**Kick-off: direct drive torque motor with holding brake**

Builders of index tables, winders and small robot bases want one servo axis that turns its load directly, without gears. They order from our catalogue and fit it themselves. We expect to sell 300 a year.

**Performance**
- 15 N m rated and 45 N m peak; 250 r/min.
- The rating holds in 40 °C air on an aluminium machine plate of 500 x 500 x 25 mm.
- Cogging under 0.15 N m, for slow winding.
- Carries 30 kg in any attitude, its centre up to 100 mm from the output face. Allow 300 N.
- Holds 15 N m with the power off.
- Knows its angle at switch-on, without a homing run.
- A clear passage of 20 mm along the axis, end to end, for an air line.

**Size and surroundings**
- At most 185 mm long and within a 190 mm square. The cable entry may reach 140 mm from the axis on one side.
- At most 14 kg, so that one person can lift it.
- Dry rooms, IP40.

**It must fit**
- The machine plate: four M8 on a 140 mm square, and two 6 mm dowels opposite each other on a 190 mm circle, 51° from one side. The plate has a 130 mm opening, and the motor may stand through it.
- The load: output face to ISO 9409-1-63-4-M6.
- Our drive: 220 V three-phase output, BiSS position signals on a DE-9, a temperature input and a switched 24 V output. Power and 24 V use 4.2 mm pitch plugs.

**Our shop**

We are a small motor maker. Our winding machine uses a 2 mm needle, and one fitter builds each motor alone.

---

**What the brief comes down to**

At the rotor's surface, 15 N m is a few hundred newtons held continuously, so heat sets the size. The 30 kg load may hang, stand or lie sideways. The air passage keeps every part off the axis.

**Decisions**

1. **Rotor diameter against length.** The rotor is 100 mm across and the stack 55 mm long. Rated torque is then 15 / 0.05 = 300 N on π x 100 x 55 = 17,300 mm², or 17 kPa. At the same shear an 80 mm rotor needs a stack of 55 x (100/80)² = 86 mm. That makes the 167 mm motor 198 mm long, over the limit.

2. **The winding sits outside, against the housing.** An outer rotor would give the magnets a larger radius, but the winding's heat would have to leave through a central post. With the rotor inside, the stator is glued into an aluminium housing that bolts to the flange, and the flange to the plate. Aluminium also saves mass: the housing holds about 0.53 l of metal, so steel would add 0.53 x 5.15 = 2.7 kg and pass 14 kg.

3. **Smooth turning.** 18 slots and 20 poles give 180 small detents a turn; 18 slots and 12 poles would give 36 larger ones. Cogging is estimated under 0.1 N m. The magnets, 14.2 x 4 mm, lie on twenty milled flats of a mild steel yoke, under two glass bands. The air gap is 0.6 mm.

4. **Turns for the 220 V drive.** Each tooth carries 108 turns, with a 2.5 mm lane between coils for the 2 mm needle. At an estimated 7.5 N m an ampere, the motor needs 15 / 7.5 = 2 A rated. At 45 N m the iron saturates a little, so the peak takes 6.3 A. Back voltage at 250 r/min is about 115 V between lines, which leaves the drive room to push current.

5. **Getting the heat out.** Six coils of 1.02 ohm make a phase, so 2 A loses 3 x 2² x 6.1 = 73 W cold and about 94 W warm. Brake, iron and bearings add some 32 W. At an estimated 4 W/K to plate and air, the housing rises 126 / 4 = 32 K, to 72 °C. Vacuum potting fills the slots, and the winding should settle near 86 °C. A thermistor in each phase trips at 110 °C.

6. **One bearing for the load, one to steady the tail.** A crossed roller bearing, 70 x 100 x 13, takes axial, radial and tilting load. A pair of 16 mm angular contact bearings would add 19 mm and make the motor 186 mm long, over the limit. A 45 x 58 x 7 ball bearing floats 99 mm behind it under a wave washer. Even if the tail bearing took all the tilt, it would see 300 x 118.5 / 99 = 360 N, and the main bearing 660 N. Static ratings are about 5 kN for the tail bearing and 27 kN for the main one, so both loads are light.

7. **Torque through the shaft joint.** The shaft is 42CrMo4. Eight M4 screws from the output face pull the yoke's hub onto the main bearing's inner ring. At 2.5 N m each they clamp with about 25 kN; at friction 0.12 and 37.5 mm radius that carries 113 N m, against 45. A key backs it up.

8. **A brake behind the flange.** Inside the rotor's 80 mm cup, around the 47.5 mm shaft neck, the friction radius would be about 32 mm. The brake would sit in the motor's heat, and reaching it would mean pulling the magnets out. The plate's opening offers 130 mm, so the brake is a 116 mm unit standing through it. Six springs of 164 N press a lined disc between two steel plates. At 43 mm mean radius and friction 0.3 they hold 984 x 2 x 0.043 x 0.3 = 25 N m. At friction 0.2 they still hold 17 N m. A 24 V, 25 W coil lifts the armature 0.2 mm; its pull is estimated at 1350 N.

9. **Position around a hollow shaft.** A sensor on the shaft's end would block the air line. A magnetic ring with 64 and 63 pole pairs surrounds the shaft instead, and the two tracks together fix the angle within a turn. A steel cup screens the ring and its board from the motor's field. Shims set the sensor's 0.4 mm gap.

10. **Leads that never twist.** Power and encoder leads enter through a gland block on the housing, and the brake lead leaves through the brake's end face, outside the coil. From the brake's side it would need a notch in the plate, for the opening leaves only (130 - 116) / 2 = 7 mm round the brake, too little for a 5.5 mm lead to turn in. Bent at a 15 mm radius over its grommet, it reaches 166 + 1.2 + 15 + 2.75 = 185 mm. None passes through a turning part. Encoder and thermistor wires run in 4 kV sleeves where they lie beside the phases.

**How each family is made**

- *Housing, end shield, flange, gland block:* aluminium 6061-T6, turned or milled. Bearing seats and pilots that must share an axis are cut in one holding.
- *Shaft, yoke, clamp ring, encoder hub and cup, brake hub, magnet body:* turned steel. The shaft's seats and the yoke's bore are ground.
- *Laminations:* 110 x 300 = 33,000 a year justify a progressive die. Bonding varnish joins them.
- *Tooth caps:* 36 x 300 = 10,800 a year justify a mould, so they have draft and even walls.
- *Slot liners:* PET film, die cut and folded.
- *Brake plates and disc carrier:* laser cut. The two plates are ground flat.
- *Lining:* hot pressed round the carrier, then faced.
- *Spacers:* turned, then ground in sets of six to the measured seats, armature and disc, which sets the brake's gap.
- *Bobbin:* printed in nylon; 300 a year do not call for a mould.
- *Brake springs:* coiled, with their ends closed and ground flat.
- *Connection ring and encoder board:* four-layer FR4 circuit boards.
- *Bought:* bearings, wave washer, magnets, wire, resin, code ring, thermistors, glands, plugs, screws.

**Assembly by one fitter**

1. Bond the stack, fit liners and caps, wind, solder on the connection ring, and pot.
2. Screw the encoder cup into the housing. Glue in the stator, with its notch on a dowel.
3. Bond and band the magnets on the yoke.
4. Build the shaft with main bearing, end shield, clamp ring and yoke.
5. Lower this rotor into the housing. The magnets pull hard, so a guide bar runs in the shaft's 30 mm bore, and three M6 jacking screws in the end shield let it down.
6. Shim and fit the encoder board, then the code wheel and rear bearing.
7. Fit the earth lug and the gland block with its leads. Plug in the encoder, then fit wave washer and flange.
8. Fit the brake hub and its snap ring. Close the brake with three screws, on a bench block that leaves its lead free, and check gap and torque.
9. Put the brake on as one unit, with its coil fed, and tighten three more screws. It comes off the same way.

**Check against the brief**

Catching a hanging load in a power cut is missed until its limit is worked out and tested (below). That, the pull of the brake's magnet and the bend of its lead hold up release; the turns and the room beyond the glands wait for an answer. The model below has neither that limit nor other turns.

| Target | Verdict |
|---|---|
| 15 N m rated at 40 °C on the plate | To be tested; estimate 86 °C in the winding |
| 45 N m peak, 250 r/min | To be tested to about 200 r/min; missed at 250, if the full peak is wanted there. Is it? Then the coils need 108 x 200/250 = 86 turns of thicker wire, and the drive must give 6.3 x 250/200 = 7.9 A |
| Cogging under 0.15 N m | To be tested; estimate under 0.1 |
| 30 kg, 300 N, 100 mm out | Met: 660 N and 360 N at the bearings, under a tenth of their ratings; 300 x 0.215 = 65 N m at the flange joint, about 420 N on its worst M5, against a proof load of 8.2 kN at class 8.8 |
| Hold 15 N m unpowered | Met at friction 0.18 or more: 25 N m at 0.3, 17 N m at 0.2; torque is checked on each brake |
| Angle at switch-on | Met: two-track ring |
| 20 mm passage | Met: 25 mm at the narrowest |
| 185 mm long | Met by the motor: 167 mm, over the brake's screw heads. Not shown for the brake lead: 185 mm over its bend, once the builder has clipped that down, leaves only 0.05 mm for tolerances (below) |
| 190 mm square; entry to 140 mm | Met: 168 mm; 122 mm to the gland tips. The 6.5 mm power lead then has 140 - 122 = 18 mm to turn in, which is tight. Must its bend stay within the 140 mm too? Then the block needs elbow glands |
| 14 kg | To be weighed; estimate 12 kg |
| IP40 | Largest outside gap 0.8 mm, under the 1 mm probe; to be tested |
| Plate, load and drive interfaces | Met: 8.4 mm holes on the 140 mm square, 6 mm holes on the 190 mm circle at 51°; ISO 9409-1-63-4-M6 face; DE-9 and 4.2 mm plugs; the brake lead passes the plate's opening ahead of the brake |
| 2 mm needle, one fitter | Met: 2.5 mm lane; jacking screws and guide bar |
| 300 a year | Met by the processes above |

**Trade-offs I accept, and points still open**

- In free air the rating drops to an estimated 11 N m.
- The brake holds but does not stop the load; the drive does that. In a power cut only the brake can catch a hanging load, with 25 - 15 = 10 N m to spare at friction 0.3 and 2 N m at 0.2. Stronger springs are no way out: at 21.6 V and a 0.25 mm gap the coil pulls an estimated 1100 N, against 984 N of springs now. The catalogue must instead limit a hanging load's inertia to what the brake can catch from 250 r/min, with run-on, heat and the least torque for the bench check worked out at that limit and then tested. Tooth and guide play let a braked output rock about 0.3°.
- The brake lead's hole takes iron from the magnet, so its pull must be measured at the same low voltage and wide gap.
- Nothing in the motor holds the brake lead's bend. Left loose it springs out past 185 mm, so the builder must clip it to the back of the plate. A radius of 15 mm is under three times the lead's 5.5 mm, so the lead must be bought for so tight a fixed bend. To gain room for tolerances it must also be thinner, or its grommet sunk into the brake's end face; the model has neither yet.
- The labyrinth at the output keeps out wires and coarse dirt, but not water.

design.py (build123d, millimetres) builds the pieces and their assembly, and ends with product, the parts list, where each made piece names the folder of its shop programs. Its other words: bodies: what moves as one, the first standing still; joins: how the copies of a body hold; joints: a tree, each at 0 in the pose drawn; after: joints that move first; stops: copies that meet at the end of a range; springs: their two ends; cables: drawn only; order: each copy with the way it comes from, and how far; show: about six seconds of the product at work; stands: false if it is held, hung or bolted down; mounted: what a wall, door or bench holds; in_place: wound, tied or threaded where it sits; yearly: how many are made in a year; spec: the ratings, loads, sizes and flows of such a product; drives: what moves each axis; tools: tool points with their payload. Part 1 of 2:

FILE: design.py
"""Direct drive torque motor, frame 160, 15 N m rated and 45 N m peak, with a spring-applied holding brake.

It stands on its output face. Each piece is built about the motor's axis, with z = 0 at its lower end unless it says otherwise.
"""
import math

from build123d import *


# ---------------------------------------------------------------- shop standards
PITCH = {2.5: 0.45, 3: 0.5, 4: 0.7, 5: 0.8, 6: 1.0, 12: 1.5}
CLEARANCE = {2.5: 2.9, 3: 3.4, 4: 4.5, 5: 5.5}
LEAD_IN = 0.5  # chamfer on bores, spigots and seats
EDGE = 0.3  # chamfer on holes and small edges
SEAT_PLAY = 0.04  # comes off each seat that a hub slides on
PILOT_PLAY = 0.1  # comes off each large spigot, H8/f7
SEAT_OVER = 0.02  # m5 bearing seats; the press takes out the main bearing's clearance
DOWEL_D, DOWEL_L, DOWEL_SUNK = 4, 10, 6
DOWEL_TIGHT, DOWEL_FREE = 3.98, 4.2  # the dowels only clock; pilots and bearings centre

# ---------------------------------------------------------------- outside
BODY_D, BODY_L, BODY_Z = 164, 90, 25
FLANGE_W, FLANGE_T, FLANGE_CLIP, BULGE_D, BULGE_BLEND = 160, 10, 10, 168, 12
MOUNT_PITCH, MOUNT_D = 140, 8.4  # for M8, ISO 273 fine
LOCATE_PCD, LOCATE_D, LOCATE_ANGLE = 190, 6, 51
BRAKE_D, BRAKE_H, BRAKE_BORE = 116, 41, 32
BRAKE_PCD, BRAKE_SCREWS, BRAKE_SCREW_ANGLE, BRAKE_CBORE, BRAKE_SINK = 104, 3, 30, 7.5, 3
LEAD_R, LEAD_ANGLE, LEAD_BELOW_TOP = 45, -15, 13  # the brake lead's hole in the end face, and how far below that face its cores leave the coil
GLAND_PITCH, GLAND_BELOW_FLANGE = 24, 10
FLANGE_Z = BODY_Z + BODY_L
GLAND_Z = FLANGE_Z - GLAND_BELOW_FLANGE
FLANGE_TOP = FLANGE_Z + FLANGE_T
BRAKE_TOP = FLANGE_TOP + BRAKE_H

# ---------------------------------------------------------------- output and main bearing
# Output flange ISO 9409-1-63-4-M6: spigot 80 h8, recess 40 H7, four M6 and a pin hole of 6 H7 on a circle of 63
OUTPUT_D, OUTPUT_BORE, OUTPUT_RECESS_D, OUTPUT_RECESS_L = 80, 25, 40, 6
OUTPUT_PCD, OUTPUT_HOLES, OUTPUT_ANGLE, OUTPUT_THREAD, OUTPUT_PIN_D, OUTPUT_PIN_L = 63, 4, 45, 9, 6, 7
MAIN_D, MAIN_OD, MAIN_W, MAIN_Z = 70, 100, 13, 12  # crossed roller bearing 7013
MAIN_TOP = MAIN_Z + MAIN_W
MAIN_RINGS = dict(bore=MAIN_D, outside=MAIN_OD, width=MAIN_W, shoulder=83, land=88, element=6, corner=0.6, rollers=True)
COLLAR_D, COLLAR_Z, COLLAR_T = 88, 9.5, 2
MAZE_RADIAL, MAZE_AXIAL = 0.3, 0.5  # gaps of the labyrinth
CLAMP_GAP = 0.4  # keeps the clamp ring and the yoke's hub bearing on the races
OUTER_CLAMP_Z, OUTER_CLAMP_PCD, OUTER_CLAMP_SCREWS, OUTER_CLAMP_THREAD = 7, 110, 8, 10.5  # the spigot stands free up to this ring
INNER_CLAMP_PCD, INNER_CLAMP_SCREWS, INNER_CLAMP_ANGLE, INNER_CLAMP_THREAD = 61, 8, 22.5, 10
INNER_CLAMP_CBORE, INNER_CLAMP_SINK = 8, 8.5
COUNTERSINK_D = 9.1

# ---------------------------------------------------------------- end shield and housing
SHIELD_Z, SHIELD_BOSS_D, SHIELD_RIM_T, SHIELD_WEB_T = 14, 128, 8, 3.5  # the main bearing stands out of the boss, into the clamp ring
SHIELD_SPIGOT_L, SHIELD_POCKET_D, SHIELD_SHOULDER_D = 3, 137, 92
SHIELD_PCD, SHIELD_SCREWS, SHIELD_THREAD, SHIELD_SINK = 152, 6, 11, 5.2
M5_CBORE = 9.5
JACK_SCREWS, JACK_ANGLE = 3, 90  # M6 jacking threads on the same circle
SHIELD_DOWEL_ANGLE, FLANGE_DOWEL_ANGLE = 30, 210  # both dowels stand on the shield's bolt circle
HOUSING_Z = BODY_Z + SHIELD_RIM_T
HOUSING_L = FLANGE_Z - HOUSING_Z
END_WALL_T, OPENING_D, WINDING_ROOM_D = 7.5, 90, 138
END_WALL_Z = FLANGE_Z - END_WALL_T
FLANGE_PCD, FLANGE_SCREWS, FLANGE_SINK, FLANGE_HUB_L = 102, 6, 6, 5.5
FLAT_Y, FLAT_H = 77, 20  # face for the gland block
NOTCH_W, NOTCH_Y, NOTCH_Z, NOTCH_R = 38, 57, FLANGE_Z - 17.5, 5.5
CHANNEL_W, CHANNEL_Y, CHANNEL_DEPTH, CHANNEL_R = 8, 35, 5, 3  # way of the encoder wires
EARTH_AT, EARTH_THREAD, LUG_ANGLE, LUG_L, LUG_T, LUG_BARREL_D, LOCK_WASHER_T = (-2, 73.2), 6, 125, 9, 0.8, 3.2, 0.5

# ---------------------------------------------------------------- gland block
BLOCK_W, BLOCK_H, BLOCK_L, BLOCK_R = 54, FLAT_H - 0.6, 23, 2
BLOCK_POCKET_W, BLOCK_POCKET_H, BLOCK_POCKET_L, BLOCK_POCKET_R = 38, 15, 15, 3.5
BLOCK_SCREW_X, BLOCK_SCREW_Z, BLOCK_THREAD = 46, 11, 8
GLAND_Y = FLAT_Y + BLOCK_L
GLAND_THREAD_L, GLAND_L, GLAND_AF = 8, 22, 15

# ---------------------------------------------------------------- stator
SLOTS, STATOR_D, STACK_L, STACK_Z, SHEET_T = 18, 140, 55, 39, 0.5
ROTOR_D, AIR_GAP = 100, 0.6
STATOR_BORE = ROTOR_D + 2 * AIR_GAP
LAMINATIONS = round(STACK_L / SHEET_T)
STACK_TOP = STACK_Z + STACK_L
BOND_PLAY = 0.1
TOOTH_W, SLOT_INNER, SLOT_OUTER, SLOT_MOUTH, SLOT_R = 8, 52, 66, 3, 0.6
TOOTH_PITCH = 360 / SLOTS
CLOCK_ANGLE, CLOCK_TIP_R, CLOCK_PLAY, CLOCK_Z = 90, 68.5, 0.2, STACK_TOP - 10  # a dowel in the housing's wall, and its notch behind a tooth
PEG_D, PEG_HOLE, PEG_L, PEG_R = 1.9, 2, 2.5, 66
LINER_T, LINER_OVERHANG = 0.25, 2.5  # the overhang is the creepage from wire to iron at each slot end
LINER_L = STACK_L + 2 * LINER_OVERHANG
CAP_INNER, CAP_OUTER, CAP_WALL, CAP_ARC, CAP_DRAFT, CAP_ROOT_R = 50.8, 66.5, 1.1, 16, 0.5, 0.3
SADDLE_W, SADDLE_T, SADDLE_R = TOOTH_W - 0.1, LINER_OVERHANG, 1
# 108 turns are 37 mm2 of wire in a coil side of 58 mm2, a fill of 64%; the lane between two coils stays free for a 2 mm needle.
TURNS, WIRE_D, COIL_OHMS, NEEDLE_LANE = 108, 0.66, 1.02, 2.5  # the wire over its enamel
COIL_INNER, COIL_OUTER, END_TURN_T = 53, 64.9, 5
COIL_END = SADDLE_T + END_TURN_T
TAIL_START_R, TAIL_FINISH_R, TAIL_PROUD = 55, 62, 0.4
RING_ID, RING_OD, RING_T, RING_GAP, TAIL_HOLE = 105, 135, 1.2, 2.5, 1  # the cheeks hold the ring that far above the end turns
CAP_H = COIL_END + RING_GAP
RING_Z = STACK_TOP + CAP_H
TERMINAL_R, TERMINAL_ANGLES, TERMINAL_HOLE = 65.5, (95, 100, 105), 1.7  # U, V, W
GROUP_COILS, FIRST_COIL_ANGLE = 3, CLOCK_ANGLE + 5 * TOOTH_PITCH  # neighbouring coils of one phase; where the first such group begins
BEAD_ANGLES = (20, 80, 140)  # between two coils of U, of V and of W; the lead leaves the middle one
BEAD_D, BEAD_L, BEAD_R, BEAD_LINK_D, BEAD_LEAD_D = 3.5, 9, 54.5, 1.6, 2  # over the sleeves
BEAD_LEAD_HOLE = 2.2  # the lead rises through the ring, into the housing's notch
BEAD_Z = STACK_TOP + SADDLE_T + math.sqrt((END_TURN_T + BEAD_D / 2) ** 2 - (END_TURN_T + NEEDLE_LANE / 2) ** 2) + 0.1
POT_D, POT_STEP_D, POT_Z, POT_TOP = 136.4, 103, STACK_Z - CAP_H, END_WALL_Z - 0.5

# ---------------------------------------------------------------- rotor
# 20 poles on 18 slots give 180 small detents a turn: the cogging is under 0.1 N m, less than 1% of the rated torque.
POLES, MAGNET_T, MAGNET_W, MAGNET_BEVEL = 20, 4, 14.2, 1
BAND_T, BAND_W, BAND_INSET = 0.2, 10, 5
YOKE_AF = ROTOR_D - 2 * BAND_T - 2 * MAGNET_T  # a flat for each magnet, 0.3 wider than it
YOKE_D, YOKE_CUP_D, YOKE_LIP_D, YOKE_LIP_T, YOKE_HUB_D, YOKE_WEB_T, YOKE_BORE = 93, 80, 96, 2, 80, 20, 50
YOKE_Z = MAIN_TOP
YOKE_SEAT_TOP, NECK_D = YOKE_Z + YOKE_WEB_T + 2, 47.5
YOKE_KEY = (8, 7, 16, 4, 3.3)  # DIN 6885: width, height, length, depth in the shaft, depth in the hub
HUB_KEY = (5, 5, 12, 3, 2.3)
REAR_D, REAR_OD, REAR_W, REAR_Z = 45, 58, 7, FLANGE_Z - 1  # ball bearing 6809
REAR_TOP = REAR_Z + REAR_W
YOKE_KEY_Z, HUB_KEY_Z = YOKE_Z + 10.5, REAR_TOP + 7
REAR_RINGS = dict(bore=REAR_D, outside=REAR_OD, width=REAR_W, shoulder=49.2, land=54.2, element=3.5, corner=0.3, rollers=False)
REAR_FLOAT, REAR_ABUTMENT_D, WAVE_ROOM, LIP_D, RECESS_DEPTH = 0.02, 49, 1.5, 52, 1
WAVE_ID, WAVE_OD, WAVE_T, WAVES = 52, 57.5, 0.6, 4  # free height 2.6, 100 N as fitted
TAIL_D, TAIL_BORE, TAIL_BORE_L, SHAFT_L = 40, 30, 55, REAR_TOP + 20.5  # the bore, H7 and true to the seats, takes the rotor's guide bar
SNAP_GROOVE_D, SNAP_GROOVE_W, SNAP_T, SNAP_B = 38.5, 1.6, 1.5, 2.3

# ---------------------------------------------------------------- encoder
CUP_Z, CUP_FLOOR, CUP_ID, CUP_HOLE, CUP_RIM_D, CUP_RIM_T, CUP_SPIGOT_L = END_WALL_Z - 9.5, 3, 86, 48.5, 102, 2.5, 1.5
CUP_PCD, CUP_SCREWS, CUP_ANGLE = 96, 3, 30
SHIM_T, BOARD_T, BOARD_ID, BOARD_OD, BOARD_PCD, BOARD_HOLE = 0.5, 1.6, 50, 85, 77, 2.7
BOARD_Z = CUP_Z + CUP_FLOOR + SHIM_T
SENSOR_R, SENSOR_H, SENSOR_GAP = 28.75, 0.9, 0.4
CODE_ID, CODE_OD, CODE_T, CODE_BACK_D, CODE_BACK_T = 50, 65, 1.5, 70, 3
CODE_BORE, CODE_GRIP, CODE_SEAT_L, PULL_PCD, PULL_SCREWS = 45.5, 0.06, 4, 63, 3  # the M3 puller threads lie outside the rear bearing
CODE_Z = BOARD_Z + BOARD_T + SENSOR_H + SENSOR_GAP
CODE_SEAT_D, CODE_SEAT_TOP = CODE_BORE + CODE_GRIP, CODE_Z + CODE_SEAT_L
SOCKET_AT, SOCKET_POLES, SOCKET_H, SOCKET_PLUG_H, SOCKET_GRIP = (GLAND_PITCH / 2, 36.2), 6, 4.7, 6.1, 0.06

# ---------------------------------------------------------------- brake, inside
SKIRT_ID, SKIRT_GAP, PLATE_PLAY = 112, 0.6, 0.4
PLATE_T, PLATE_BORE, ARMATURE_D, ARMATURE_BORE = 5.8, 64, 111, 45
LINING_T, LINING_ID, LINING_DRAFT, DISC_D, BRAKE_GAP = 2, 76, 2, 96, 0.2
CARRIER_D, CARRIER_T, CARRIER_NOTCHES, CARRIER_NOTCH_D = 92, 2.5, 6, 6
DISC_T = 2 * LINING_T + CARRIER_T
PLATE_Z = FLANGE_TOP - RECESS_DEPTH
DISC_Z = PLATE_Z + PLATE_T
ARMATURE_Z = DISC_Z + DISC_T
POLE_Z = ARMATURE_Z + PLATE_T + BRAKE_GAP
SKIRT_Z = FLANGE_TOP + SKIRT_GAP
SPACER_SEAT_D, SPACER_SEAT_L, SPACER_PLAY, SPACER_BORE = 7, 2, 0.1, 4.3
SPACER_D, SPACER_L = SPACER_SEAT_D - SPACER_PLAY, POLE_Z + SPACER_SEAT_L - DISC_Z
GUIDE_NOTCH, FREE_NOTCH, NOTCH_PCD = SPACER_SEAT_D, 7.5, BRAKE_PCD - 0.4  # the armature's notches at the closing screws, and at the mounting screws
CLOSING_ANGLE, CLOSING_THREAD, CLOSING_POCKET_L = BRAKE_SCREW_ANGLE + 60, 16.5, 4.5
GROOVE_ID, GROOVE_OD, GROOVE_DEPTH = 60, 86, 17
BOBBIN_H, BOBBIN_WALL, BOBBIN_PLAY, BRAKE_COIL_D = 16, 1.2, 0.5, 84
SPRINGS, SPRING_PCD, SPRING_POCKET = 6, 99, 10.2
SPRING_D, SPRING_WIRE, SPRING_COILS, SPRING_FREE = 9.6, 1.6, 7, 26  # 18.6 N/mm, 164 N each as fitted; ends closed and ground
SPRING_L = GROOVE_DEPTH + BRAKE_GAP
MODULE, TEETH, PRESSURE_ANGLE, SPLINE_PLAY = 2, 28, 20, 0.1  # with the spacers' play, a braked output rocks 0.3 degrees
HUB_L, HUB_BOSS_L, HUB_LEAD_IN = 14, 4, 1
HUB_TOP = REAR_TOP + HUB_L
GROMMET_HOLE, GROMMET_D, GROMMET_L, GROMMET_LIP = 7, 9, 6, 1.2  # it ends above the bobbin
LEAD_Z = BRAKE_TOP - LEAD_BELOW_TOP

# ---------------------------------------------------------------- leads and plugs
POWER_LEAD_D, ENCODER_LEAD_D, BRAKE_LEAD_D, CORE_D, SLEEVE_D = 6.5, 6, 5.5, 1.6, 3.5
PLUG_PITCH, PLUG_L, PLUG_WALL, PLUG_RIB = 4.2, 19.6, 0.6, 1
POWER_PLUG_AT, POWER_PLUG_ANGLE = (149, -59), -80
BRAKE_PLUG_AT, BRAKE_PLUG_ANGLE = (-129, -98), 114
HOOD_AT, HOOD_ANGLE, HOOD_L, HOOD_W, HOOD_H = (-15, -85), 8, 35, 31, 15
HOOD_COLLAR_L, HOOD_COLLAR_W, HOOD_SEAM, HOOD_CLAMP_L, HOOD_CLAMP_W, HOOD_CLAMP_H = 6, 34, 0.4, 3, 18, 9
HOOD_SCREWS, HOOD_SINK = ((12.5, -11.5), (12.5, 11.5), (26, -6)), 2.5

UP = (Align.CENTER, Align.CENTER, Align.MIN)


# ================================================================ helpers
def polar(radius, angle):
    return radius * math.cos(math.radians(angle)), radius * math.sin(math.radians(angle))


def bolt_circle(pcd, count, start=0):
    return [polar(pcd / 2, start + 360 * i / count) for i in range(count)]


def chamfered(corners):
    """A closed half section of (diameter, z) or (diameter, z, chamfer) corners as plain (diameter, z) points."""
    points = []
    for i, (d, z, *size) in enumerate(corners):
        if not size:
            points.append((d, z))
            continue
        for other in (corners[i - 1], corners[(i + 1) % len(corners)]):
            share = size[0] / math.hypot((other[0] - d) / 2, other[1] - z)
            points.append((d + (other[0] - d) * share, z + (other[1] - z) * share))
    return points


def half_section(corners, base=0):
    """The sketch to revolve, lowered by the height at which the piece sits."""
    with BuildSketch(Plane.XZ) as section:
        Polygon(*[(d / 2, z - base) for d, z in chamfered(corners)], align=None)
    return section.sketch


def face_up(z):
    return Plane.XY.offset(z)


def face_down(z):
    return Plane((0, 0, z), x_dir=(1, 0, 0), z_dir=(0, 0, -1))


def holes_on(plane, points):
    """Hole places on a level face, given as seen from above."""
    return Locations(*[Location(plane.shift_origin((x, y, plane.origin.Z))) for x, y in points])


def core_depth(size, thread):
    return thread + 3 * PITCH[size]


def tapped(size, thread, blind=True):
    """Threaded holes at the current places, with a chamfered mouth."""
    CounterSinkHole(size / 2, size / 2 + EDGE, thread, counter_sink_angle=90)
    if blind:
        Hole((size - PITCH[size]) / 2, core_depth(size, thread))


def reamed(diameter, depth):
    CounterSinkHole(diameter / 2, diameter / 2 + EDGE, depth, counter_sink_angle=90)


def slot_half_width(radius):
    half = math.radians(TOOTH_PITCH / 2)
    return radius * math.tan(half) - TOOTH_W / 2 / math.cos(half)


def spline_outline(tip_d, root_d, thicker=0):
    """Involute teeth, the first on +x: for each the foot, the flank's three points, and the same down the other side."""
    pitch_r = MODULE * TEETH / 2
    base_r = pitch_r * math.cos(math.radians(PRESSURE_ANGLE))

    def involute(radius):
        angle = math.acos(min(base_r / radius, 1))
        return math.tan(angle) - angle

    def half_angle(radius):
        return math.degrees((math.pi * MODULE / 2 + thicker) / (2 * pitch_r) + involute(pitch_r) - involute(radius))

    radii = (root_d / 2, pitch_r - 0.65 * MODULE, pitch_r, tip_d / 2)
    return [[polar(r, 360 * i / TEETH + side * half_angle(r)) for side in (-1, 1) for r in radii[::-side]] for i in range(TEETH)]


def spline_sketch(tip_d, root_d, thicker=0):
    teeth = spline_outline(tip_d, root_d, thicker)
    with BuildSketch() as sketch:
        with BuildLine():
            for tooth, following in zip(teeth, teeth[1:] + teeth[:1]):
                Line(*tooth[:2])
                ThreePointArc(*tooth[1:4])
                RadiusArc(tooth[3], tooth[4], -tip_d / 2)
                ThreePointArc(*tooth[4:7])
                Line(*tooth[6:])
                RadiusArc(tooth[7], following[0], -root_d / 2)
        make_face()
    return sketch.sketch


def keyway_sketch(bore, key):
    with BuildSketch() as sketch:
        Rectangle(bore / 2 + key[4], key[0], align=(Align.MIN, Align.CENTER))
    return sketch.sketch


# ================================================================ turned sections: (diameter, height in the motor, chamfer)
HOUSING_OUTSIDE = [(BODY_D, HOUSING_Z, EDGE), (BODY_D, FLANGE_Z, EDGE)]
HOUSING_INSIDE = [(STATOR_D, HOUSING_Z, LEAD_IN), (STATOR_D, STACK_TOP), (WINDING_ROOM_D, STACK_TOP, EDGE), (WINDING_ROOM_D, END_WALL_Z),
                  (OPENING_D, END_WALL_Z, LEAD_IN), (OPENING_D, FLANGE_Z, LEAD_IN)]
SHIELD_TOP = HOUSING_Z + SHIELD_SPIGOT_L
SHIELD_OUTSIDE = [(SHIELD_BOSS_D, SHIELD_Z, LEAD_IN), (SHIELD_BOSS_D, BODY_Z), (BODY_D, BODY_Z, LEAD_IN), (BODY_D, HOUSING_Z, EDGE),
                  (STATOR_D - PILOT_PLAY, HOUSING_Z), (STATOR_D - PILOT_PLAY, SHIELD_TOP, LEAD_IN)]
SHIELD_INSIDE = [(MAIN_OD, SHIELD_Z, LEAD_IN), (MAIN_OD, MAIN_TOP), (SHIELD_SHOULDER_D, MAIN_TOP, EDGE), (SHIELD_SHOULDER_D, BODY_Z + SHIELD_WEB_T, EDGE),
                 (SHIELD_POCKET_D, BODY_Z + SHIELD_WEB_T), (SHIELD_POCKET_D, SHIELD_TOP, EDGE)]
OUTER_CLAMP_OUTSIDE = [(SHIELD_BOSS_D, OUTER_CLAMP_Z, LEAD_IN), (SHIELD_BOSS_D, SHIELD_Z - CLAMP_GAP, EDGE)]
OUTER_CLAMP_INSIDE = [(OUTPUT_D + 2 * MAZE_RADIAL, OUTER_CLAMP_Z, EDGE), (OUTPUT_D + 2 * MAZE_RADIAL, COLLAR_Z - MAZE_AXIAL, EDGE),
                      (COLLAR_D + 2 * MAZE_AXIAL, COLLAR_Z - MAZE_AXIAL), (COLLAR_D + 2 * MAZE_AXIAL, MAIN_Z, EDGE),
                      (MAIN_OD + PILOT_PLAY, MAIN_Z), (MAIN_OD + PILOT_PLAY, SHIELD_Z - CLAMP_GAP, EDGE)]
SHAFT_OUTSIDE = [(OUTPUT_D, 0, LEAD_IN), (OUTPUT_D, COLLAR_Z), (COLLAR_D, COLLAR_Z, EDGE), (COLLAR_D, COLLAR_Z + COLLAR_T, EDGE),
                 (OUTPUT_D, COLLAR_Z + COLLAR_T), (OUTPUT_D, MAIN_Z), (MAIN_D + SEAT_OVER, MAIN_Z), (MAIN_D + SEAT_OVER, MAIN_TOP - CLAMP_GAP, LEAD_IN),
                 (YOKE_BORE - SEAT_PLAY, MAIN_TOP - CLAMP_GAP), (YOKE_BORE - SEAT_PLAY, YOKE_SEAT_TOP, 1), (NECK_D, YOKE_SEAT_TOP), (NECK_D, CODE_Z),
                 (CODE_SEAT_D, CODE_Z), (CODE_SEAT_D, CODE_SEAT_TOP), (REAR_D + SEAT_OVER, CODE_SEAT_TOP + 1), (REAR_D + SEAT_OVER, REAR_TOP - CLAMP_GAP, LEAD_IN),
                 (TAIL_D - SEAT_PLAY, REAR_TOP - CLAMP_GAP), (TAIL_D - SEAT_PLAY, SHAFT_L, 1)]
SHAFT_INSIDE = [(OUTPUT_RECESS_D, 0, LEAD_IN), (OUTPUT_RECESS_D, OUTPUT_RECESS_L), (OUTPUT_BORE, OUTPUT_RECESS_L, LEAD_IN),
                (OUTPUT_BORE, SHAFT_L - TAIL_BORE_L), (TAIL_BORE, SHAFT_L - TAIL_BORE_L), (TAIL_BORE, SHAFT_L, 1)]
YOKE_OUTSIDE = [(YOKE_HUB_D, YOKE_Z, LEAD_IN), (YOKE_HUB_D, STACK_Z - YOKE_LIP_T), (YOKE_LIP_D, STACK_Z - YOKE_LIP_T, LEAD_IN), (YOKE_LIP_D, STACK_Z),
                (YOKE_D, STACK_Z), (YOKE_D, STACK_TOP, 1)]
YOKE_INSIDE = [(YOKE_BORE, YOKE_Z, LEAD_IN), (YOKE_BORE, YOKE_Z + YOKE_WEB_T, LEAD_IN), (YOKE_CUP_D, YOKE_Z + YOKE_WEB_T), (YOKE_CUP_D, STACK_TOP, LEAD_IN)]
CUP_TOP = END_WALL_Z + CUP_SPIGOT_L
CUP_OUTSIDE = [(OPENING_D, CUP_Z, LEAD_IN), (OPENING_D, END_WALL_Z - CUP_RIM_T), (CUP_RIM_D, END_WALL_Z - CUP_RIM_T, EDGE), (CUP_RIM_D, END_WALL_Z, EDGE),
               (OPENING_D - PILOT_PLAY, END_WALL_Z), (OPENING_D - PILOT_PLAY, CUP_TOP, EDGE)]
CUP_INSIDE = [(CUP_HOLE, CUP_Z, EDGE), (CUP_HOLE, CUP_Z + CUP_FLOOR, EDGE), (CUP_ID, CUP_Z + CUP_FLOOR), (CUP_ID, CUP_TOP, EDGE)]
CODE_HUB_OUTSIDE = [(CODE_ID - SEAT_PLAY, CODE_Z, EDGE), (CODE_ID - SEAT_PLAY, CODE_Z + CODE_T), (CODE_BACK_D, CODE_Z + CODE_T, EDGE),
                    (CODE_BACK_D, CODE_Z + CODE_T + CODE_BACK_T, EDGE), (REAR_ABUTMENT_D, CODE_Z + CODE_T + CODE_BACK_T), (REAR_ABUTMENT_D, REAR_Z, EDGE)]
CODE_HUB_INSIDE = [(CODE_BORE, CODE_Z, EDGE), (CODE_BORE, REAR_Z, EDGE)]
MAGNET_BODY_OUTSIDE = [(BRAKE_D, SKIRT_Z, LEAD_IN), (BRAKE_D, BRAKE_TOP, LEAD_IN)]
MAGNET_BODY_INSIDE = [(SKIRT_ID, SKIRT_Z, LEAD_IN), (SKIRT_ID, POLE_Z), (BRAKE_BORE, POLE_Z, LEAD_IN), (BRAKE_BORE, BRAKE_TOP, EDGE)]
HUB_TIP_D, HUB_ROOT_D = MODULE * (TEETH + 2), MODULE * (TEETH - 2.5)
HUB_OUTSIDE = [(REAR_ABUTMENT_D, REAR_TOP, EDGE), (REAR_ABUTMENT_D, REAR_TOP + HUB_BOSS_L), (HUB_TIP_D, REAR_TOP + HUB_BOSS_L, EDGE), (HUB_TIP_D, HUB_TOP, HUB_LEAD_IN)]
HUB_INSIDE = [(TAIL_D, REAR_TOP, LEAD_IN), (TAIL_D, HUB_TOP, EDGE)]
SPACER_OUTSIDE = [(SPACER_D, DISC_Z, EDGE), (SPACER_D, DISC_Z + SPACER_L, EDGE)]
SPACER_INSIDE = [(SPACER_BORE, DISC_Z), (SPACER_BORE, DISC_Z + SPACER_L)]
CARRIER_SPLINE = (HUB_TIP_D + 0.8, MODULE * (TEETH - 1.6), SPLINE_PLAY)  # depth of the gaps, bore, play

# ================================================================ hole patterns, as seen from above
MOUNT_HOLES = [(x * MOUNT_PITCH / 2, y * MOUNT_PITCH / 2) for x, y in ((1, 1), (-1, 1), (-1, -1), (1, -1))]
LOCATE_HOLES = bolt_circle(LOCATE_PCD, 2, LOCATE_ANGLE)
BRAKE_HOLES = bolt_circle(BRAKE_PCD, BRAKE_SCREWS, BRAKE_SCREW_ANGLE)
CLOSING_HOLES = bolt_circle(BRAKE_PCD, BRAKE_SCREWS, CLOSING_ANGLE)
FLANGE_HOLES = bolt_circle(FLANGE_PCD, FLANGE_SCREWS)
SHIELD_HOLES = bolt_circle(SHIELD_PCD, SHIELD_SCREWS)
JACK_HOLES = bolt_circle(SHIELD_PCD, JACK_SCREWS, JACK_ANGLE)
SHIELD_DOWEL = bolt_circle(SHIELD_PCD, 1, SHIELD_DOWEL_ANGLE)
FLANGE_DOWEL = bolt_circle(SHIELD_PCD, 1, FLANGE_DOWEL_ANGLE)
OUTER_CLAMP_HOLES = bolt_circle(OUTER_CLAMP_PCD, OUTER_CLAMP_SCREWS)
INNER_CLAMP_HOLES = bolt_circle(INNER_CLAMP_PCD, INNER_CLAMP_SCREWS, INNER_CLAMP_ANGLE)
LOAD_HOLES = bolt_circle(OUTPUT_PCD, OUTPUT_HOLES, OUTPUT_ANGLE)
LOAD_PIN = bolt_circle(OUTPUT_PCD, 1)
CUP_HOLES = bolt_circle(CUP_PCD, CUP_SCREWS, CUP_ANGLE)
BOARD_HOLES = bolt_circle(BOARD_PCD, CUP_SCREWS, CUP_ANGLE)
PULL_HOLES = bolt_circle(PULL_PCD, PULL_SCREWS)
SPRING_HOLES = bolt_circle(SPRING_PCD, SPRINGS)
BLOCK_HOLES = [(x * BLOCK_SCREW_X / 2, z * BLOCK_SCREW_Z / 2) for x, z in ((1, 1), (-1, 1), (-1, -1), (1, -1))]
GLAND_HOLES = [(-GLAND_PITCH / 2, 0), (GLAND_PITCH / 2, 0)]
TOOTH_ANGLES = [(FIRST_COIL_ANGLE + TOOTH_PITCH * i) % 360 for i in range(SLOTS)]
BEAD_LEAD_AT = polar(TAIL_FINISH_R, BEAD_ANGLES[1])
BRAKE_LEAD_AT = polar(LEAD_R, LEAD_ANGLE)
DOWEL_HOLE_L = DOWEL_SUNK + 1


# ================================================================ frame
def make_flange():
    """Square mounting flange; z = 0 is its underside, and the hub below it centres it in the housing."""
    hub_l, floor = FLANGE_HUB_L, FLANGE_T - RECESS_DEPTH
    with BuildPart() as flange:
        with BuildSketch() as plate:
            Rectangle(FLANGE_W, FLANGE_W)
            chamfer(plate.vertices(), FLANGE_CLIP)
            Circle(BULGE_D / 2)
            fillet([v for v in plate.vertices() if FLANGE_W / 8 < min(abs(v.X), abs(v.Y)) < FLANGE_W / 4], BULGE_BLEND)
        extrude(amount=FLANGE_T)
        chamfer(flange.edges().group_by(Axis.Z)[0] + flange.edges().group_by(Axis.Z)[-1], EDGE)
        # pilot into the housing
        revolve(half_section([(0, 0), (0, -hub_l), (OPENING_D - PILOT_PLAY, -hub_l, LEAD_IN), (OPENING_D - PILOT_PLAY, 0)]), Axis.Z)
        # sliding seat of the rear bearing, lip for the wave washer, recess for the counter plate
        seat, lip = REAR_OD + REAR_FLOAT, REAR_TOP + WAVE_ROOM - FLANGE_Z
        revolve(half_section([(0, -hub_l), (seat + 2 * LEAD_IN, -hub_l), (seat, LEAD_IN - hub_l), (seat, lip), (LIP_D, lip), (LIP_D, floor),
                              (SKIRT_ID, floor), (SKIRT_ID, FLANGE_T - EDGE), (SKIRT_ID + 2 * EDGE, FLANGE_T), (0, FLANGE_T)]), Axis.Z, mode=Mode.SUBTRACT)
        # way of the encoder wires through the hub
        with BuildSketch(), Locations((SOCKET_AT[0], CHANNEL_Y)):
            RectangleRounded(CHANNEL_W, OPENING_D / 4, CHANNEL_R, align=(Align.CENTER, Align.MIN))
        extrude(amount=-hub_l, mode=Mode.SUBTRACT)
        with holes_on(face_up(FLANGE_T), MOUNT_HOLES):
            reamed(MOUNT_D, FLANGE_T)
        with holes_on(face_up(FLANGE_T), LOCATE_HOLES):
            reamed(LOCATE_D, FLANGE_T)
        # screws to the housing and for the brake, dowel
        with holes_on(face_up(floor), FLANGE_HOLES):
            CounterBoreHole(CLEARANCE[5] / 2, M5_CBORE / 2, FLANGE_SINK, floor)
        with holes_on(face_up(floor), BRAKE_HOLES):
            tapped(4, floor, blind=False)
        # pockets for the heads of the brake's closing screws, which clock it
        with holes_on(face_up(floor), CLOSING_HOLES):
            Hole(BRAKE_CBORE / 2, CLOSING_POCKET_L)
        with holes_on(face_down(0), FLANGE_DOWEL):
            reamed(DOWEL_FREE, DOWEL_HOLE_L - 1)
    return flange.part


def make_housing():
    """A cup, open toward the output; its end wall takes the flange's screws under the brake."""
    with BuildPart() as housing:
        revolve(half_section(HOUSING_OUTSIDE + HOUSING_INSIDE[::-1], HOUSING_Z), Axis.Z)
        # flat for the gland block, notch for the leads, channel for the encoder wires
        with BuildSketch(face_up(HOUSING_L)), Locations((0, FLAT_Y)):
            Rectangle(BODY_D, BODY_D, align=(Align.CENTER, Align.MIN))
        extrude(amount=-FLAT_H, mode=Mode.SUBTRACT)
        with BuildSketch(face_up(HOUSING_L)), Locations((0, NOTCH_Y)):
            RectangleRounded(NOTCH_W, BODY_D, NOTCH_R, align=(Align.CENTER, Align.MIN))
        extrude(amount=NOTCH_Z - FLANGE_Z, mode=Mode.SUBTRACT)
        with BuildSketch(face_up(HOUSING_L)), Locations((SOCKET_AT[0], CHANNEL_Y)):
            Rectangle(CHANNEL_W, FLAT_Y - CHANNEL_Y, align=(Align.CENTER, Align.MIN))
        extrude(amount=-CHANNEL_DEPTH, mode=Mode.SUBTRACT)
        # threads and dowel holes
        with holes_on(face_up(HOUSING_L), FLANGE_HOLES):
            tapped(5, END_WALL_T, blind=False)
        with holes_on(face_up(HOUSING_L), CUP_HOLES):
            tapped(2.5, END_WALL_T, blind=False)
        with holes_on(face_up(NOTCH_Z - HOUSING_Z), [EARTH_AT]):
            tapped(3, EARTH_THREAD)
        with holes_on(face_down(0), SHIELD_HOLES):
            tapped(5, SHIELD_THREAD)
        for end, dowel in ((face_up(HOUSING_L), FLANGE_DOWEL), (face_down(0), SHIELD_DOWEL)):
            with holes_on(end, dowel):
                reamed(DOWEL_TIGHT, DOWEL_HOLE_L)
        with Locations(Plane((0, FLAT_Y, GLAND_Z - HOUSING_Z), x_dir=(1, 0, 0), z_dir=(0, 1, 0))), Locations(*BLOCK_HOLES):
            tapped(3, BLOCK_THREAD)
        # hole for the dowel that clocks the stator
        with Locations(Plane((*polar(BODY_D / 2, CLOCK_ANGLE), CLOCK_Z - HOUSING_Z), z_dir=(*polar(1, CLOCK_ANGLE), 0))):
            reamed(DOWEL_TIGHT, BODY_D / 2 - CLOCK_TIP_R)
    return housing.part


def make_end_shield():
    """Closes the housing and holds the main bearing's outer ring"""
    with BuildPart() as shield:
        revolve(half_section(SHIELD_OUTSIDE + SHIELD_INSIDE[::-1], SHIELD_Z), Axis.Z)
        with holes_on(face_down(BODY_Z - SHIELD_Z), SHIELD_HOLES):
            CounterBoreHole(CLEARANCE[5] / 2, M5_CBORE / 2, SHIELD_SINK, SHIELD_RIM_T)
        with holes_on(face_down(BODY_Z - SHIELD_Z), SHIELD_DOWEL):
            reamed(DOWEL_FREE, SHIELD_RIM_T)
        with holes_on(face_down(BODY_Z - SHIELD_Z), JACK_HOLES):
            tapped(6, SHIELD_RIM_T, blind=False)
        with holes_on(face_down(0), OUTER_CLAMP_HOLES):
            tapped(4, OUTER_CLAMP_THREAD)
    return shield.part


def make_outer_clamp_ring():
    """Centres on the main bearing's outer ring and clamps it, and forms the labyrinth with the shaft's collar"""
    with BuildPart() as ring:
        revolve(half_section(OUTER_CLAMP_OUTSIDE + OUTER_CLAMP_INSIDE[::-1], OUTER_CLAMP_Z), Axis.Z)
        with holes_on(face_down(0), OUTER_CLAMP_HOLES):
            CounterSinkHole(CLEARANCE[4] / 2, COUNTERSINK_D / 2, counter_sink_angle=90)
    return ring.part


def make_gland_block():
    """Covers the housing's notch and takes both glands; z runs out from its seat on the housing"""
    with BuildPart() as block:
        with BuildSketch():
            RectangleRounded(BLOCK_W, BLOCK_H, BLOCK_R)
        extrude(amount=BLOCK_L)
        chamfer(block.edges().group_by(Axis.Z)[-1], EDGE)
        with BuildSketch():
            RectangleRounded(BLOCK_POCKET_W, BLOCK_POCKET_H, BLOCK_POCKET_R)
        extrude(amount=BLOCK_POCKET_L, mode=Mode.SUBTRACT)
        with holes_on(face_up(BLOCK_L), GLAND_HOLES):
            tapped(12, BLOCK_L - BLOCK_POCKET_L, blind=False)  # M12 x 1.5 gland thread, EN 60423
        with holes_on(face_up(BLOCK_L), BLOCK_HOLES):
            Hole(CLEARANCE[3] / 2)
    return block.part


# ================================================================ stator
def slot_sketch(inset=0):
    """One slot's room about +x, less a wall of that thickness."""
    side = inset / math.cos(math.radians(TOOTH_PITCH / 2))
    inner, outer = SLOT_INNER + inset, SLOT_OUTER - inset
    with BuildSketch() as slot:
        Polygon((inner, side - slot_half_width(inner)), (outer, side - slot_half_width(outer)),
                (outer, slot_half_width(outer) - side), (inner, slot_half_width(inner) - side), align=None)
        fillet(slot.vertices(), SLOT_R - inset)
    return slot.sketch


def make_lamination():
    slot = slot_sketch()
    with BuildPart() as lamination:
        with BuildSketch():
            Circle((STATOR_D - BOND_PLAY) / 2)
            Circle(STATOR_BORE / 2, mode=Mode.SUBTRACT)
            with PolarLocations(0, SLOTS, CLOCK_ANGLE + TOOTH_PITCH / 2):
                add(slot, mode=Mode.SUBTRACT)
            with PolarLocations(SLOT_INNER, SLOTS, CLOCK_ANGLE + TOOTH_PITCH / 2):
                Rectangle(2 * SLOT_MOUTH, SLOT_MOUTH, mode=Mode.SUBTRACT)
            with PolarLocations(PEG_R, SLOTS, CLOCK_ANGLE):
                Circle(PEG_HOLE / 2, mode=Mode.SUBTRACT)
            with PolarLocations(CLOCK_TIP_R - CLOCK_PLAY / 2, 1, CLOCK_ANGLE):
                RectangleRounded(DOWEL_D, DOWEL_D + CLOCK_PLAY, EDGE, align=(Align.MIN, Align.CENTER), mode=Mode.SUBTRACT)
        extrude(amount=SHEET_T)
    return lamination.part


def make_slot_liner():
    """Lines the slot up to its mouth, and stands out of the stack at both ends."""
    slot, room = slot_sketch(), slot_sketch(LINER_T)
    with BuildPart() as liner:
        with BuildSketch():
            add(slot)
            add(room, mode=Mode.SUBTRACT)
            with Locations((SLOT_INNER, 0)):
                Rectangle(SLOT_MOUTH, SLOT_MOUTH, mode=Mode.SUBTRACT)
        extrude(amount=LINER_L)
    return liner.part


def make_tooth_cap():
    """Sits on the end of the tooth on +x, between two liners: a saddle for the wire between two cheeks, pegged to the stack.

    The saddle is as high as the liners stand out, so the wire lies on film all along the tooth and never nears the stack's edge.
    """
    with BuildPart() as cap:
        with Locations((CAP_INNER + CAP_WALL / 2, 0)):
            Box(CAP_OUTER - CAP_INNER, SADDLE_W, SADDLE_T, align=(Align.MIN, Align.CENTER, Align.MIN))
        fillet(cap.edges().filter_by(Axis.X).group_by(Axis.Z)[-1], SADDLE_R)
        for radius in (CAP_INNER, CAP_OUTER):
            with BuildSketch():
                Circle(radius + CAP_WALL)
                Circle(radius, mode=Mode.SUBTRACT)
                Polygon((0, 0), polar(STATOR_D, -CAP_ARC / 2), polar(STATOR_D, CAP_ARC / 2), align=None, mode=Mode.INTERSECT)
            extrude(amount=CAP_H, taper=CAP_DRAFT)
        fillet([edge for edge in cap.edges() if edge.is_interior], CAP_ROOT_R)
        with BuildSketch(), Locations((COIL_INNER, 0)):
            RectangleRounded(PEG_R - PEG_D - COIL_INNER, SADDLE_W - 2 * CAP_WALL, LEAD_IN, align=(Align.MIN, Align.CENTER))
        extrude(amount=SADDLE_T - CAP_WALL, taper=CAP_DRAFT, mode=Mode.SUBTRACT)
        fillet(cap.edges(Select.LAST).group_by(Axis.Z)[-1], CAP_ROOT_R)
        with Locations((PEG_R, 0, -PEG_L)):
            Cylinder(PEG_D / 2, PEG_L, align=UP)
        chamfer(cap.edges().sort_by(Axis.Z)[0], EDGE)
    return cap.part


def make_coil():
    """Wound tight on the lined tooth on +x, with both ends led up to the connection ring; z = 0 is the stack's middle."""
    half = math.radians(TOOTH_PITCH / 2)
    with BuildPart() as coil:
        for x in (COIL_INNER, COIL_OUTER):
            with BuildSketch(Plane.YZ.offset(x)):
                RectangleRounded(2 * x * math.tan(half) - NEEDLE_LANE / math.cos(half), STACK_L + 2 * COIL_END, END_TURN_T)
        loft(ruled=True)
        with BuildSketch(Plane.YZ):
            Rectangle(TOOTH_W + 2 * LINER_T, LINER_L)
        extrude(amount=CAP_OUTER, mode=Mode.SUBTRACT)
        with Locations(*[(x, 0, STACK_L / 2 + COIL_END - 1) for x in (TAIL_START_R, TAIL_FINISH_R)]):
            Cylinder(WIRE_D / 2, 1 + RING_GAP + RING_T + TAIL_PROUD, align=UP)
    return coil.part


def make_connection_ring():
    """Board that joins the coils into three phases in star."""
    with BuildPart() as ring:
        with BuildSketch():
            Circle(RING_OD / 2)
            Circle(RING_ID / 2, mode=Mode.SUBTRACT)
            for radius in (TAIL_START_R, TAIL_FINISH_R):
                with PolarLocations(radius, SLOTS, CLOCK_ANGLE):
                    Circle(TAIL_HOLE / 2, mode=Mode.SUBTRACT)
            with Locations(*[polar(TERMINAL_R, angle) for angle in TERMINAL_ANGLES]):
                Circle(TERMINAL_HOLE / 2, mode=Mode.SUBTRACT)
            with Locations(BEAD_LEAD_AT):
                Circle(BEAD_LEAD_HOLE / 2, mode=Mode.SUBTRACT)
        extrude(amount=RING_T)
    return ring.part


def make_thermistor():
    """Three PTC beads in series, one in each phase. Beads, links and lead lie in a double sleeve that is tested at 4 kV; z = 0 is the beads' middle."""
    link_r, link_z = (TAIL_START_R + TAIL_FINISH_R) / 2, RING_Z - RING_GAP / 2 - BEAD_Z
    with BuildPart() as triplet:
        with BuildSketch(Plane.XZ.rotated((0, 0, BEAD_ANGLES[0]))), Locations((link_r, link_z)):
            Circle(BEAD_LINK_D / 2)
        revolve(axis=Axis.Z, revolution_arc=BEAD_ANGLES[-1] - BEAD_ANGLES[0])
        for angle in BEAD_ANGLES:
            with BuildSketch(Plane((*polar(BEAD_R, angle), 0), z_dir=(*polar(1, angle), 0))):
                Circle(BEAD_D / 2)
            extrude(amount=BEAD_L)
            with Locations(polar(link_r, angle)):
                Cylinder(BEAD_LEAD_D / 2, link_z + BEAD_LEAD_D / 2, align=UP)
        with Locations(BEAD_LEAD_AT):
            Cylinder(BEAD_LEAD_D / 2, POT_TOP - BEAD_Z, align=UP)
    return triplet.part


def make_potting():
    """Resin, cast under vacuum round the wound stack in a mould; it stands at its height in the motor.

    It fills the slots, where it parts the phases and shuts the mouths, buries the end turns and the connection ring, and leads the heat into the iron.
    """
    room, liner, cap, coil = slot_sketch(LINER_T), make_slot_liner(), make_tooth_cap(), make_coil()
    buried = [Pos(Z=BEAD_Z) * make_thermistor(), Pos(Z=RING_Z) * make_tube(RING_ID, RING_OD, RING_T),
              *[place * piece for places, piece in ((LINER_PLACES, liner), (CAP_PLACES, cap), (COIL_PLACES, coil)) for place in places]]
    with BuildPart() as potting:
        revolve(half_section([(STATOR_BORE, POT_Z, EDGE), (POT_D, POT_Z, LEAD_IN), (POT_D, POT_TOP, LEAD_IN),
                              (POT_STEP_D, POT_TOP), (POT_STEP_D, RING_Z), (STATOR_BORE, RING_Z)]), Axis.Z)
        with BuildSketch(face_up(STACK_Z)):
            Circle(STATOR_D / 2)
            with PolarLocations(0, SLOTS, CLOCK_ANGLE + TOOTH_PITCH / 2):
                add(room, mode=Mode.SUBTRACT)
            with PolarLocations(SLOT_INNER, SLOTS, CLOCK_ANGLE + TOOTH_PITCH / 2):
                Rectangle(2 * SLOT_MOUTH, SLOT_MOUTH, mode=Mode.SUBTRACT)
        extrude(amount=STACK_L, mode=Mode.SUBTRACT)
        with holes_on(face_up(POT_TOP), [polar(TERMINAL_R, angle) for angle in TERMINAL_ANGLES]):
            Hole(TERMINAL_HOLE / 2, POT_TOP - RING_Z)
        add(buried, mode=Mode.SUBTRACT)
    return potting.solids().sort_by(SortBy.VOLUME)[-1]


# ================================================================ rotor
def make_shaft():
    """Hollow shaft; z = 0 is the output face, ISO 9409-1-63-4-M6."""
    with BuildPart() as shaft:
        revolve(half_section(SHAFT_OUTSIDE + SHAFT_INSIDE[::-1]), Axis.Z)
        with BuildSketch(Plane.XZ), Locations((SNAP_GROOVE_D / 2, HUB_TOP)):
            Rectangle(SNAP_B, SNAP_GROOVE_W, align=(Align.MIN, Align.MIN))
        revolve(axis=Axis.Z, mode=Mode.SUBTRACT)
        for seat, key, z in ((YOKE_BORE, YOKE_KEY, YOKE_KEY_Z), (TAIL_D, HUB_KEY, HUB_KEY_Z)):
            with BuildSketch(Plane.YZ.offset(seat / 2 - key[3])), Locations((0, z)):
                SlotOverall(key[2], key[0], rotation=90)
            extrude(amount=key[1], mode=Mode.SUBTRACT)
        with holes_on(face_down(0), LOAD_HOLES):
            tapped(6, OUTPUT_THREAD)
        with holes_on(face_down(0), LOAD_PIN):
            reamed(OUTPUT_PIN_D, OUTPUT_PIN_L)
        with holes_on(face_down(0), INNER_CLAMP_HOLES):
            CounterBoreHole(CLEARANCE[4] / 2, INNER_CLAMP_CBORE / 2, INNER_CLAMP_SINK, MAIN_TOP)
    return shaft.part


def make_rotor_yoke():
    """Back iron of the magnets, which lie on its flats and stand on its lip. Screws from the output face draw its hub onto the main bearing's inner ring."""
    with BuildPart() as yoke:
        revolve(half_section(YOKE_OUTSIDE + YOKE_INSIDE[::-1], YOKE_Z), Axis.Z)
        with BuildSketch(face_up(STACK_Z - YOKE_Z)):
            Circle(YOKE_LIP_D)
            RegularPolygon(YOKE_AF / 2, POLES, major_radius=False, rotation=180 / POLES, mode=Mode.SUBTRACT)
        extrude(amount=STACK_L, mode=Mode.SUBTRACT)
        extrude(keyway_sketch(YOKE_BORE, YOKE_KEY), YOKE_WEB_T, mode=Mode.SUBTRACT)
        with holes_on(face_down(0), INNER_CLAMP_HOLES):
            tapped(4, INNER_CLAMP_THREAD)
    return yoke.part


def make_magnet():
    """Lies on the flat on +x. Its foot all but meets those of its neighbours, so it cannot drift on the wet glue."""
    with BuildPart() as magnet:
        with BuildSketch() as section:
            Circle(YOKE_AF / 2 + MAGNET_T)
            with Locations((YOKE_AF / 2, 0)):
                Rectangle(2 * MAGNET_T, MAGNET_W, align=(Align.MIN, Align.CENTER), mode=Mode.INTERSECT)
            chamfer([v for v in section.vertices() if abs(v.Y) > MAGNET_W / 4 and v.X > (YOKE_AF + MAGNET_T) / 2], MAGNET_BEVEL)
        extrude(amount=STACK_L)
        chamfer(magnet.edges().group_by(Axis.Z)[0] + magnet.edges().group_by(Axis.Z)[-1], LEAD_IN)
    return magnet.part


def make_tube(bore, outside, length):
    with BuildPart() as tube:
        Cylinder(outside / 2, length, align=UP)
        Hole(bore / 2)
    return tube.part


def make_key(key):
    """Round-ended parallel key, lying along z with its foot on x = 0."""
    with BuildPart() as piece:
        with BuildSketch(Plane.YZ):
            SlotOverall(key[2], key[0], rotation=90)
        extrude(amount=key[1])
    return piece.part


def rolling_row(bearing, play=0):
    """Section of the row of balls, or of crossed rollers."""
    with BuildSketch(Plane.XZ) as row, Locations(((bearing["bore"] + bearing["outside"]) / 4, bearing["width"] / 2)):
        if bearing["rollers"]:
            Rectangle(bearing["element"] + play, bearing["element"] + play, rotation=45)
        else:
            Circle((bearing["element"] + play) / 2)
    return row.sketch


def make_inner_race(bearing):
    bore, shoulder, width = bearing["bore"], bearing["shoulder"], bearing["width"]
    with BuildPart() as race:
        revolve(half_section([(bore, 0, bearing["corner"]), (shoulder, 0), (shoulder, width), (bore, width, bearing["corner"])]), Axis.Z)
        revolve(rolling_row(bearing, 0.04), Axis.Z, mode=Mode.SUBTRACT)
    return race.part


def make_outer_race(bearing):
    """Outer ring in one solid with the rolling row and both seals, which lie below its faces"""
    seal, land, outside, width, sunk = bearing["shoulder"] + 0.4, bearing["land"], bearing["outside"], bearing["width"], 0.5
    with BuildPart() as race:
        revolve(half_section([(seal, sunk), (land, sunk), (land, 0), (outside, 0, bearing["corner"]), (outside, width, bearing["corner"]),
                              (land, width), (land, width - sunk), (seal, width - sunk)]), Axis.Z)
        revolve(rolling_row(bearing), Axis.Z)
    return race.part


def make_wave_washer():
    """Slit ring, drawn 0.1 into the faces that it presses on."""
    strip, inner, outer, steps = WAVE_T, WAVE_ID / 2, WAVE_OD / 2, 12 * WAVES
    rise = (WAVE_ROOM + 0.2 - strip) / 2
    with BuildPart() as washer:
        for i in range(steps + 1):
            angle = 24.5 + 356 * i / steps
            with BuildSketch(Plane.XZ.rotated((0, 0, angle))), Locations(((inner + outer) / 2, WAVE_ROOM / 2 + rise * math.cos(math.radians(WAVES * angle)))):
                Rectangle(outer - inner, strip)
        loft()
    return washer.part


def make_snap_ring():
    with BuildPart() as ring:
        with BuildSketch():
            Circle(SNAP_GROOVE_D / 2 + SNAP_B)
            Circle(SNAP_GROOVE_D / 2, mode=Mode.SUBTRACT)
            Rectangle(TAIL_D, 3, align=(Align.MAX, Align.CENTER), mode=Mode.SUBTRACT)
        extrude(amount=SNAP_T)
    return ring.part


# ================================================================ encoder
def make_encoder_cup():
    """Steel chamber under the end wall: it carries the board and screens it from the motor's field."""
    with BuildPart() as cup:
        revolve(half_section(CUP_OUTSIDE + CUP_INSIDE[::-1], CUP_Z), Axis.Z)
        with holes_on(face_up(END_WALL_Z - CUP_Z), CUP_HOLES):
            Hole(CLEARANCE[2.5] / 2)
        with holes_on(face_down(0), BOARD_HOLES):
            tapped(2.5, CUP_FLOOR, blind=False)
    return cup.part


def make_encoder_board():
    with BuildPart() as board:
        with BuildSketch():
            Circle(BOARD_OD / 2)
            Circle(BOARD_ID / 2, mode=Mode.SUBTRACT)
            with Locations(*BOARD_HOLES):
                Circle(BOARD_HOLE / 2, mode=Mode.SUBTRACT)
        extrude(amount=BOARD_T)
    return board.part


def make_encoder_hub():
    """Carries the code ring. Three puller studs pass the rear bearing into its threads; it then draws that bearing off by the inner ring, and the board comes out with the rotor in place."""
    with BuildPart() as hub:
        revolve(half_section(CODE_HUB_OUTSIDE + CODE_HUB_INSIDE[::-1], CODE_Z), Axis.Z)
        with holes_on(face_up(CODE_T + CODE_BACK_T), PULL_HOLES):
            tapped(3, CODE_BACK_T, blind=False)
    return hub.part

def board_plug_sketch(over=0):
    """Section of the 1 mm pitch plug, with the two ribs that key it and grip in the socket."""
    with BuildSketch() as sketch:
        Rectangle(SOCKET_POLES + 0.4, 1.8)
        with Locations((0, 0.45)):
            Rectangle(SOCKET_POLES + 1.2 + over, 0.9)
    return sketch.sketch


def make_board_socket():
    with BuildPart() as socket:
        Box(SOCKET_POLES + 2, 2.9, SOCKET_H, align=UP)
        # housing of the plug's latch
        Box(4.5, 3.3, SOCKET_H, align=(Align.CENTER, Align.MIN, Align.MIN))
        extrude(face_up(1) * board_plug_sketch(), SOCKET_H, mode=Mode.SUBTRACT)
    return socket.part


def make_board_plug():
    with BuildPart() as plug:
        extrude(face_up(1) * board_plug_sketch(SOCKET_GRIP), SOCKET_PLUG_H - 1)
    return plug.part


# ================================================================ brake
def make_magnet_body():
    """Pot magnet, with a skirt that covers armature and disc."""
    pole = POLE_Z - SKIRT_Z
    with BuildPart() as body:
        revolve(half_section(MAGNET_BODY_OUTSIDE + MAGNET_BODY_INSIDE[::-1], SKIRT_Z), Axis.Z)
        # coil groove and spring pockets
        with BuildSketch(face_up(pole)):
            Circle(GROOVE_OD / 2)
            Circle(GROOVE_ID / 2, mode=Mode.SUBTRACT)
            with Locations(*SPRING_HOLES):
                Circle(SPRING_POCKET / 2)
        extrude(amount=GROOVE_DEPTH, mode=Mode.SUBTRACT)
        # seats of the spacers, and threads of the closing screws
        with holes_on(face_down(pole), BRAKE_HOLES + CLOSING_HOLES):
            Hole(SPACER_SEAT_D / 2, SPACER_SEAT_L)
        with holes_on(face_down(pole + SPACER_SEAT_L), CLOSING_HOLES):
            tapped(4, CLOSING_THREAD)
        with holes_on(face_up(BRAKE_TOP - SKIRT_Z), BRAKE_HOLES):
            CounterBoreHole(CLEARANCE[4] / 2, BRAKE_CBORE / 2, BRAKE_SINK, BRAKE_TOP - POLE_Z)
        # the lead's hole runs down beside the coil and opens into its groove
        with holes_on(face_up(BRAKE_TOP - SKIRT_Z), [BRAKE_LEAD_AT]):
            Hole(GROMMET_HOLE / 2, LEAD_BELOW_TOP + GROMMET_HOLE / 2)
    return body.part


def make_bobbin():
    """Former of the brake coil, potted in the groove"""
    bore, rim = GROOVE_ID + BOBBIN_PLAY, GROOVE_OD - BOBBIN_PLAY
    core = bore + 2 * BOBBIN_WALL
    with BuildPart() as bobbin:
        revolve(half_section([(bore, 0), (rim, 0), (rim, BOBBIN_WALL), (core, BOBBIN_WALL), (core, BOBBIN_H - BOBBIN_WALL),
                              (rim, BOBBIN_H - BOBBIN_WALL), (rim, BOBBIN_H, EDGE), (bore, BOBBIN_H, EDGE)]), Axis.Z)
    return bobbin.part


def make_counter_plate():
    """Closes the brake into one unit, and centres it in the flange's recess"""
    with BuildPart() as plate:
        with BuildSketch():
            Circle((SKIRT_ID - PLATE_PLAY) / 2)
            Circle(PLATE_BORE / 2, mode=Mode.SUBTRACT)
        extrude(amount=PLATE_T)
        with holes_on(face_up(PLATE_T), BRAKE_HOLES + CLOSING_HOLES):
            Hole(CLEARANCE[4] / 2)
    return plate.part


def make_armature():
    """Three milled notches slide on spacers and pass the braking torque to them; the other three only clear theirs"""
    with BuildPart() as armature:
        with BuildSketch():
            Circle(ARMATURE_D / 2)
            Circle(ARMATURE_BORE / 2, mode=Mode.SUBTRACT)
            for width, angle in ((GUIDE_NOTCH, CLOSING_ANGLE), (FREE_NOTCH, BRAKE_SCREW_ANGLE)):
                with PolarLocations((NOTCH_PCD + width) / 2, BRAKE_SCREWS, angle):
                    SlotCenterToCenter(width, width, mode=Mode.SUBTRACT)
        extrude(amount=PLATE_T)
    return armature.part


def make_disc_carrier():
    """Floats on the hub's teeth; the notches in its rim key the lining"""
    with BuildPart() as carrier:
        Cylinder(CARRIER_D / 2, CARRIER_T, align=UP)
        with PolarLocations(CARRIER_D / 2, CARRIER_NOTCHES):
            Hole(CARRIER_NOTCH_D / 2)
        extrude(spline_sketch(*CARRIER_SPLINE), CARRIER_T, mode=Mode.SUBTRACT)
    return carrier.part


def make_lining(stock=0):
    """Hot pressed round the carrier's rim, then faced on both sides to its thickness within 0.05"""
    lean = 2 * (DISC_T / 2 + stock) * math.tan(math.radians(LINING_DRAFT))
    low, middle, high = -stock, DISC_T / 2, DISC_T + stock
    carrier = Pos(Z=LINING_T) * make_disc_carrier()
    with BuildPart() as lining:
        revolve(half_section([(LINING_ID + lean, low), (DISC_D - lean, low), (DISC_D, middle), (DISC_D - lean, high), (LINING_ID + lean, high), (LINING_ID, middle)]), Axis.Z)
        add(carrier, mode=Mode.SUBTRACT)
    return lining.part


def make_brake_hub():
    """Keyed to the shaft; it also holds the rear bearing's inner ring"""
    with BuildPart() as hub:
        revolve(half_section(HUB_OUTSIDE + HUB_INSIDE[::-1], REAR_TOP), Axis.Z)
        extrude(spline_sketch(HUB_TIP_D + 0.2, HUB_ROOT_D), HUB_L, mode=Mode.INTERSECT)
        extrude(keyway_sketch(TAIL_D, HUB_KEY), HUB_L, mode=Mode.SUBTRACT)
    return hub.part


def make_spacer():
    """The six are ground together to the measured seats, armature and disc plus the working gap"""
    with BuildPart() as spacer:
        revolve(half_section(SPACER_OUTSIDE + SPACER_INSIDE[::-1], DISC_Z), Axis.Z)
    return spacer.part


def make_brake_spring():
    return make_tube(SPRING_D - 2 * SPRING_WIRE, SPRING_D, SPRING_L)
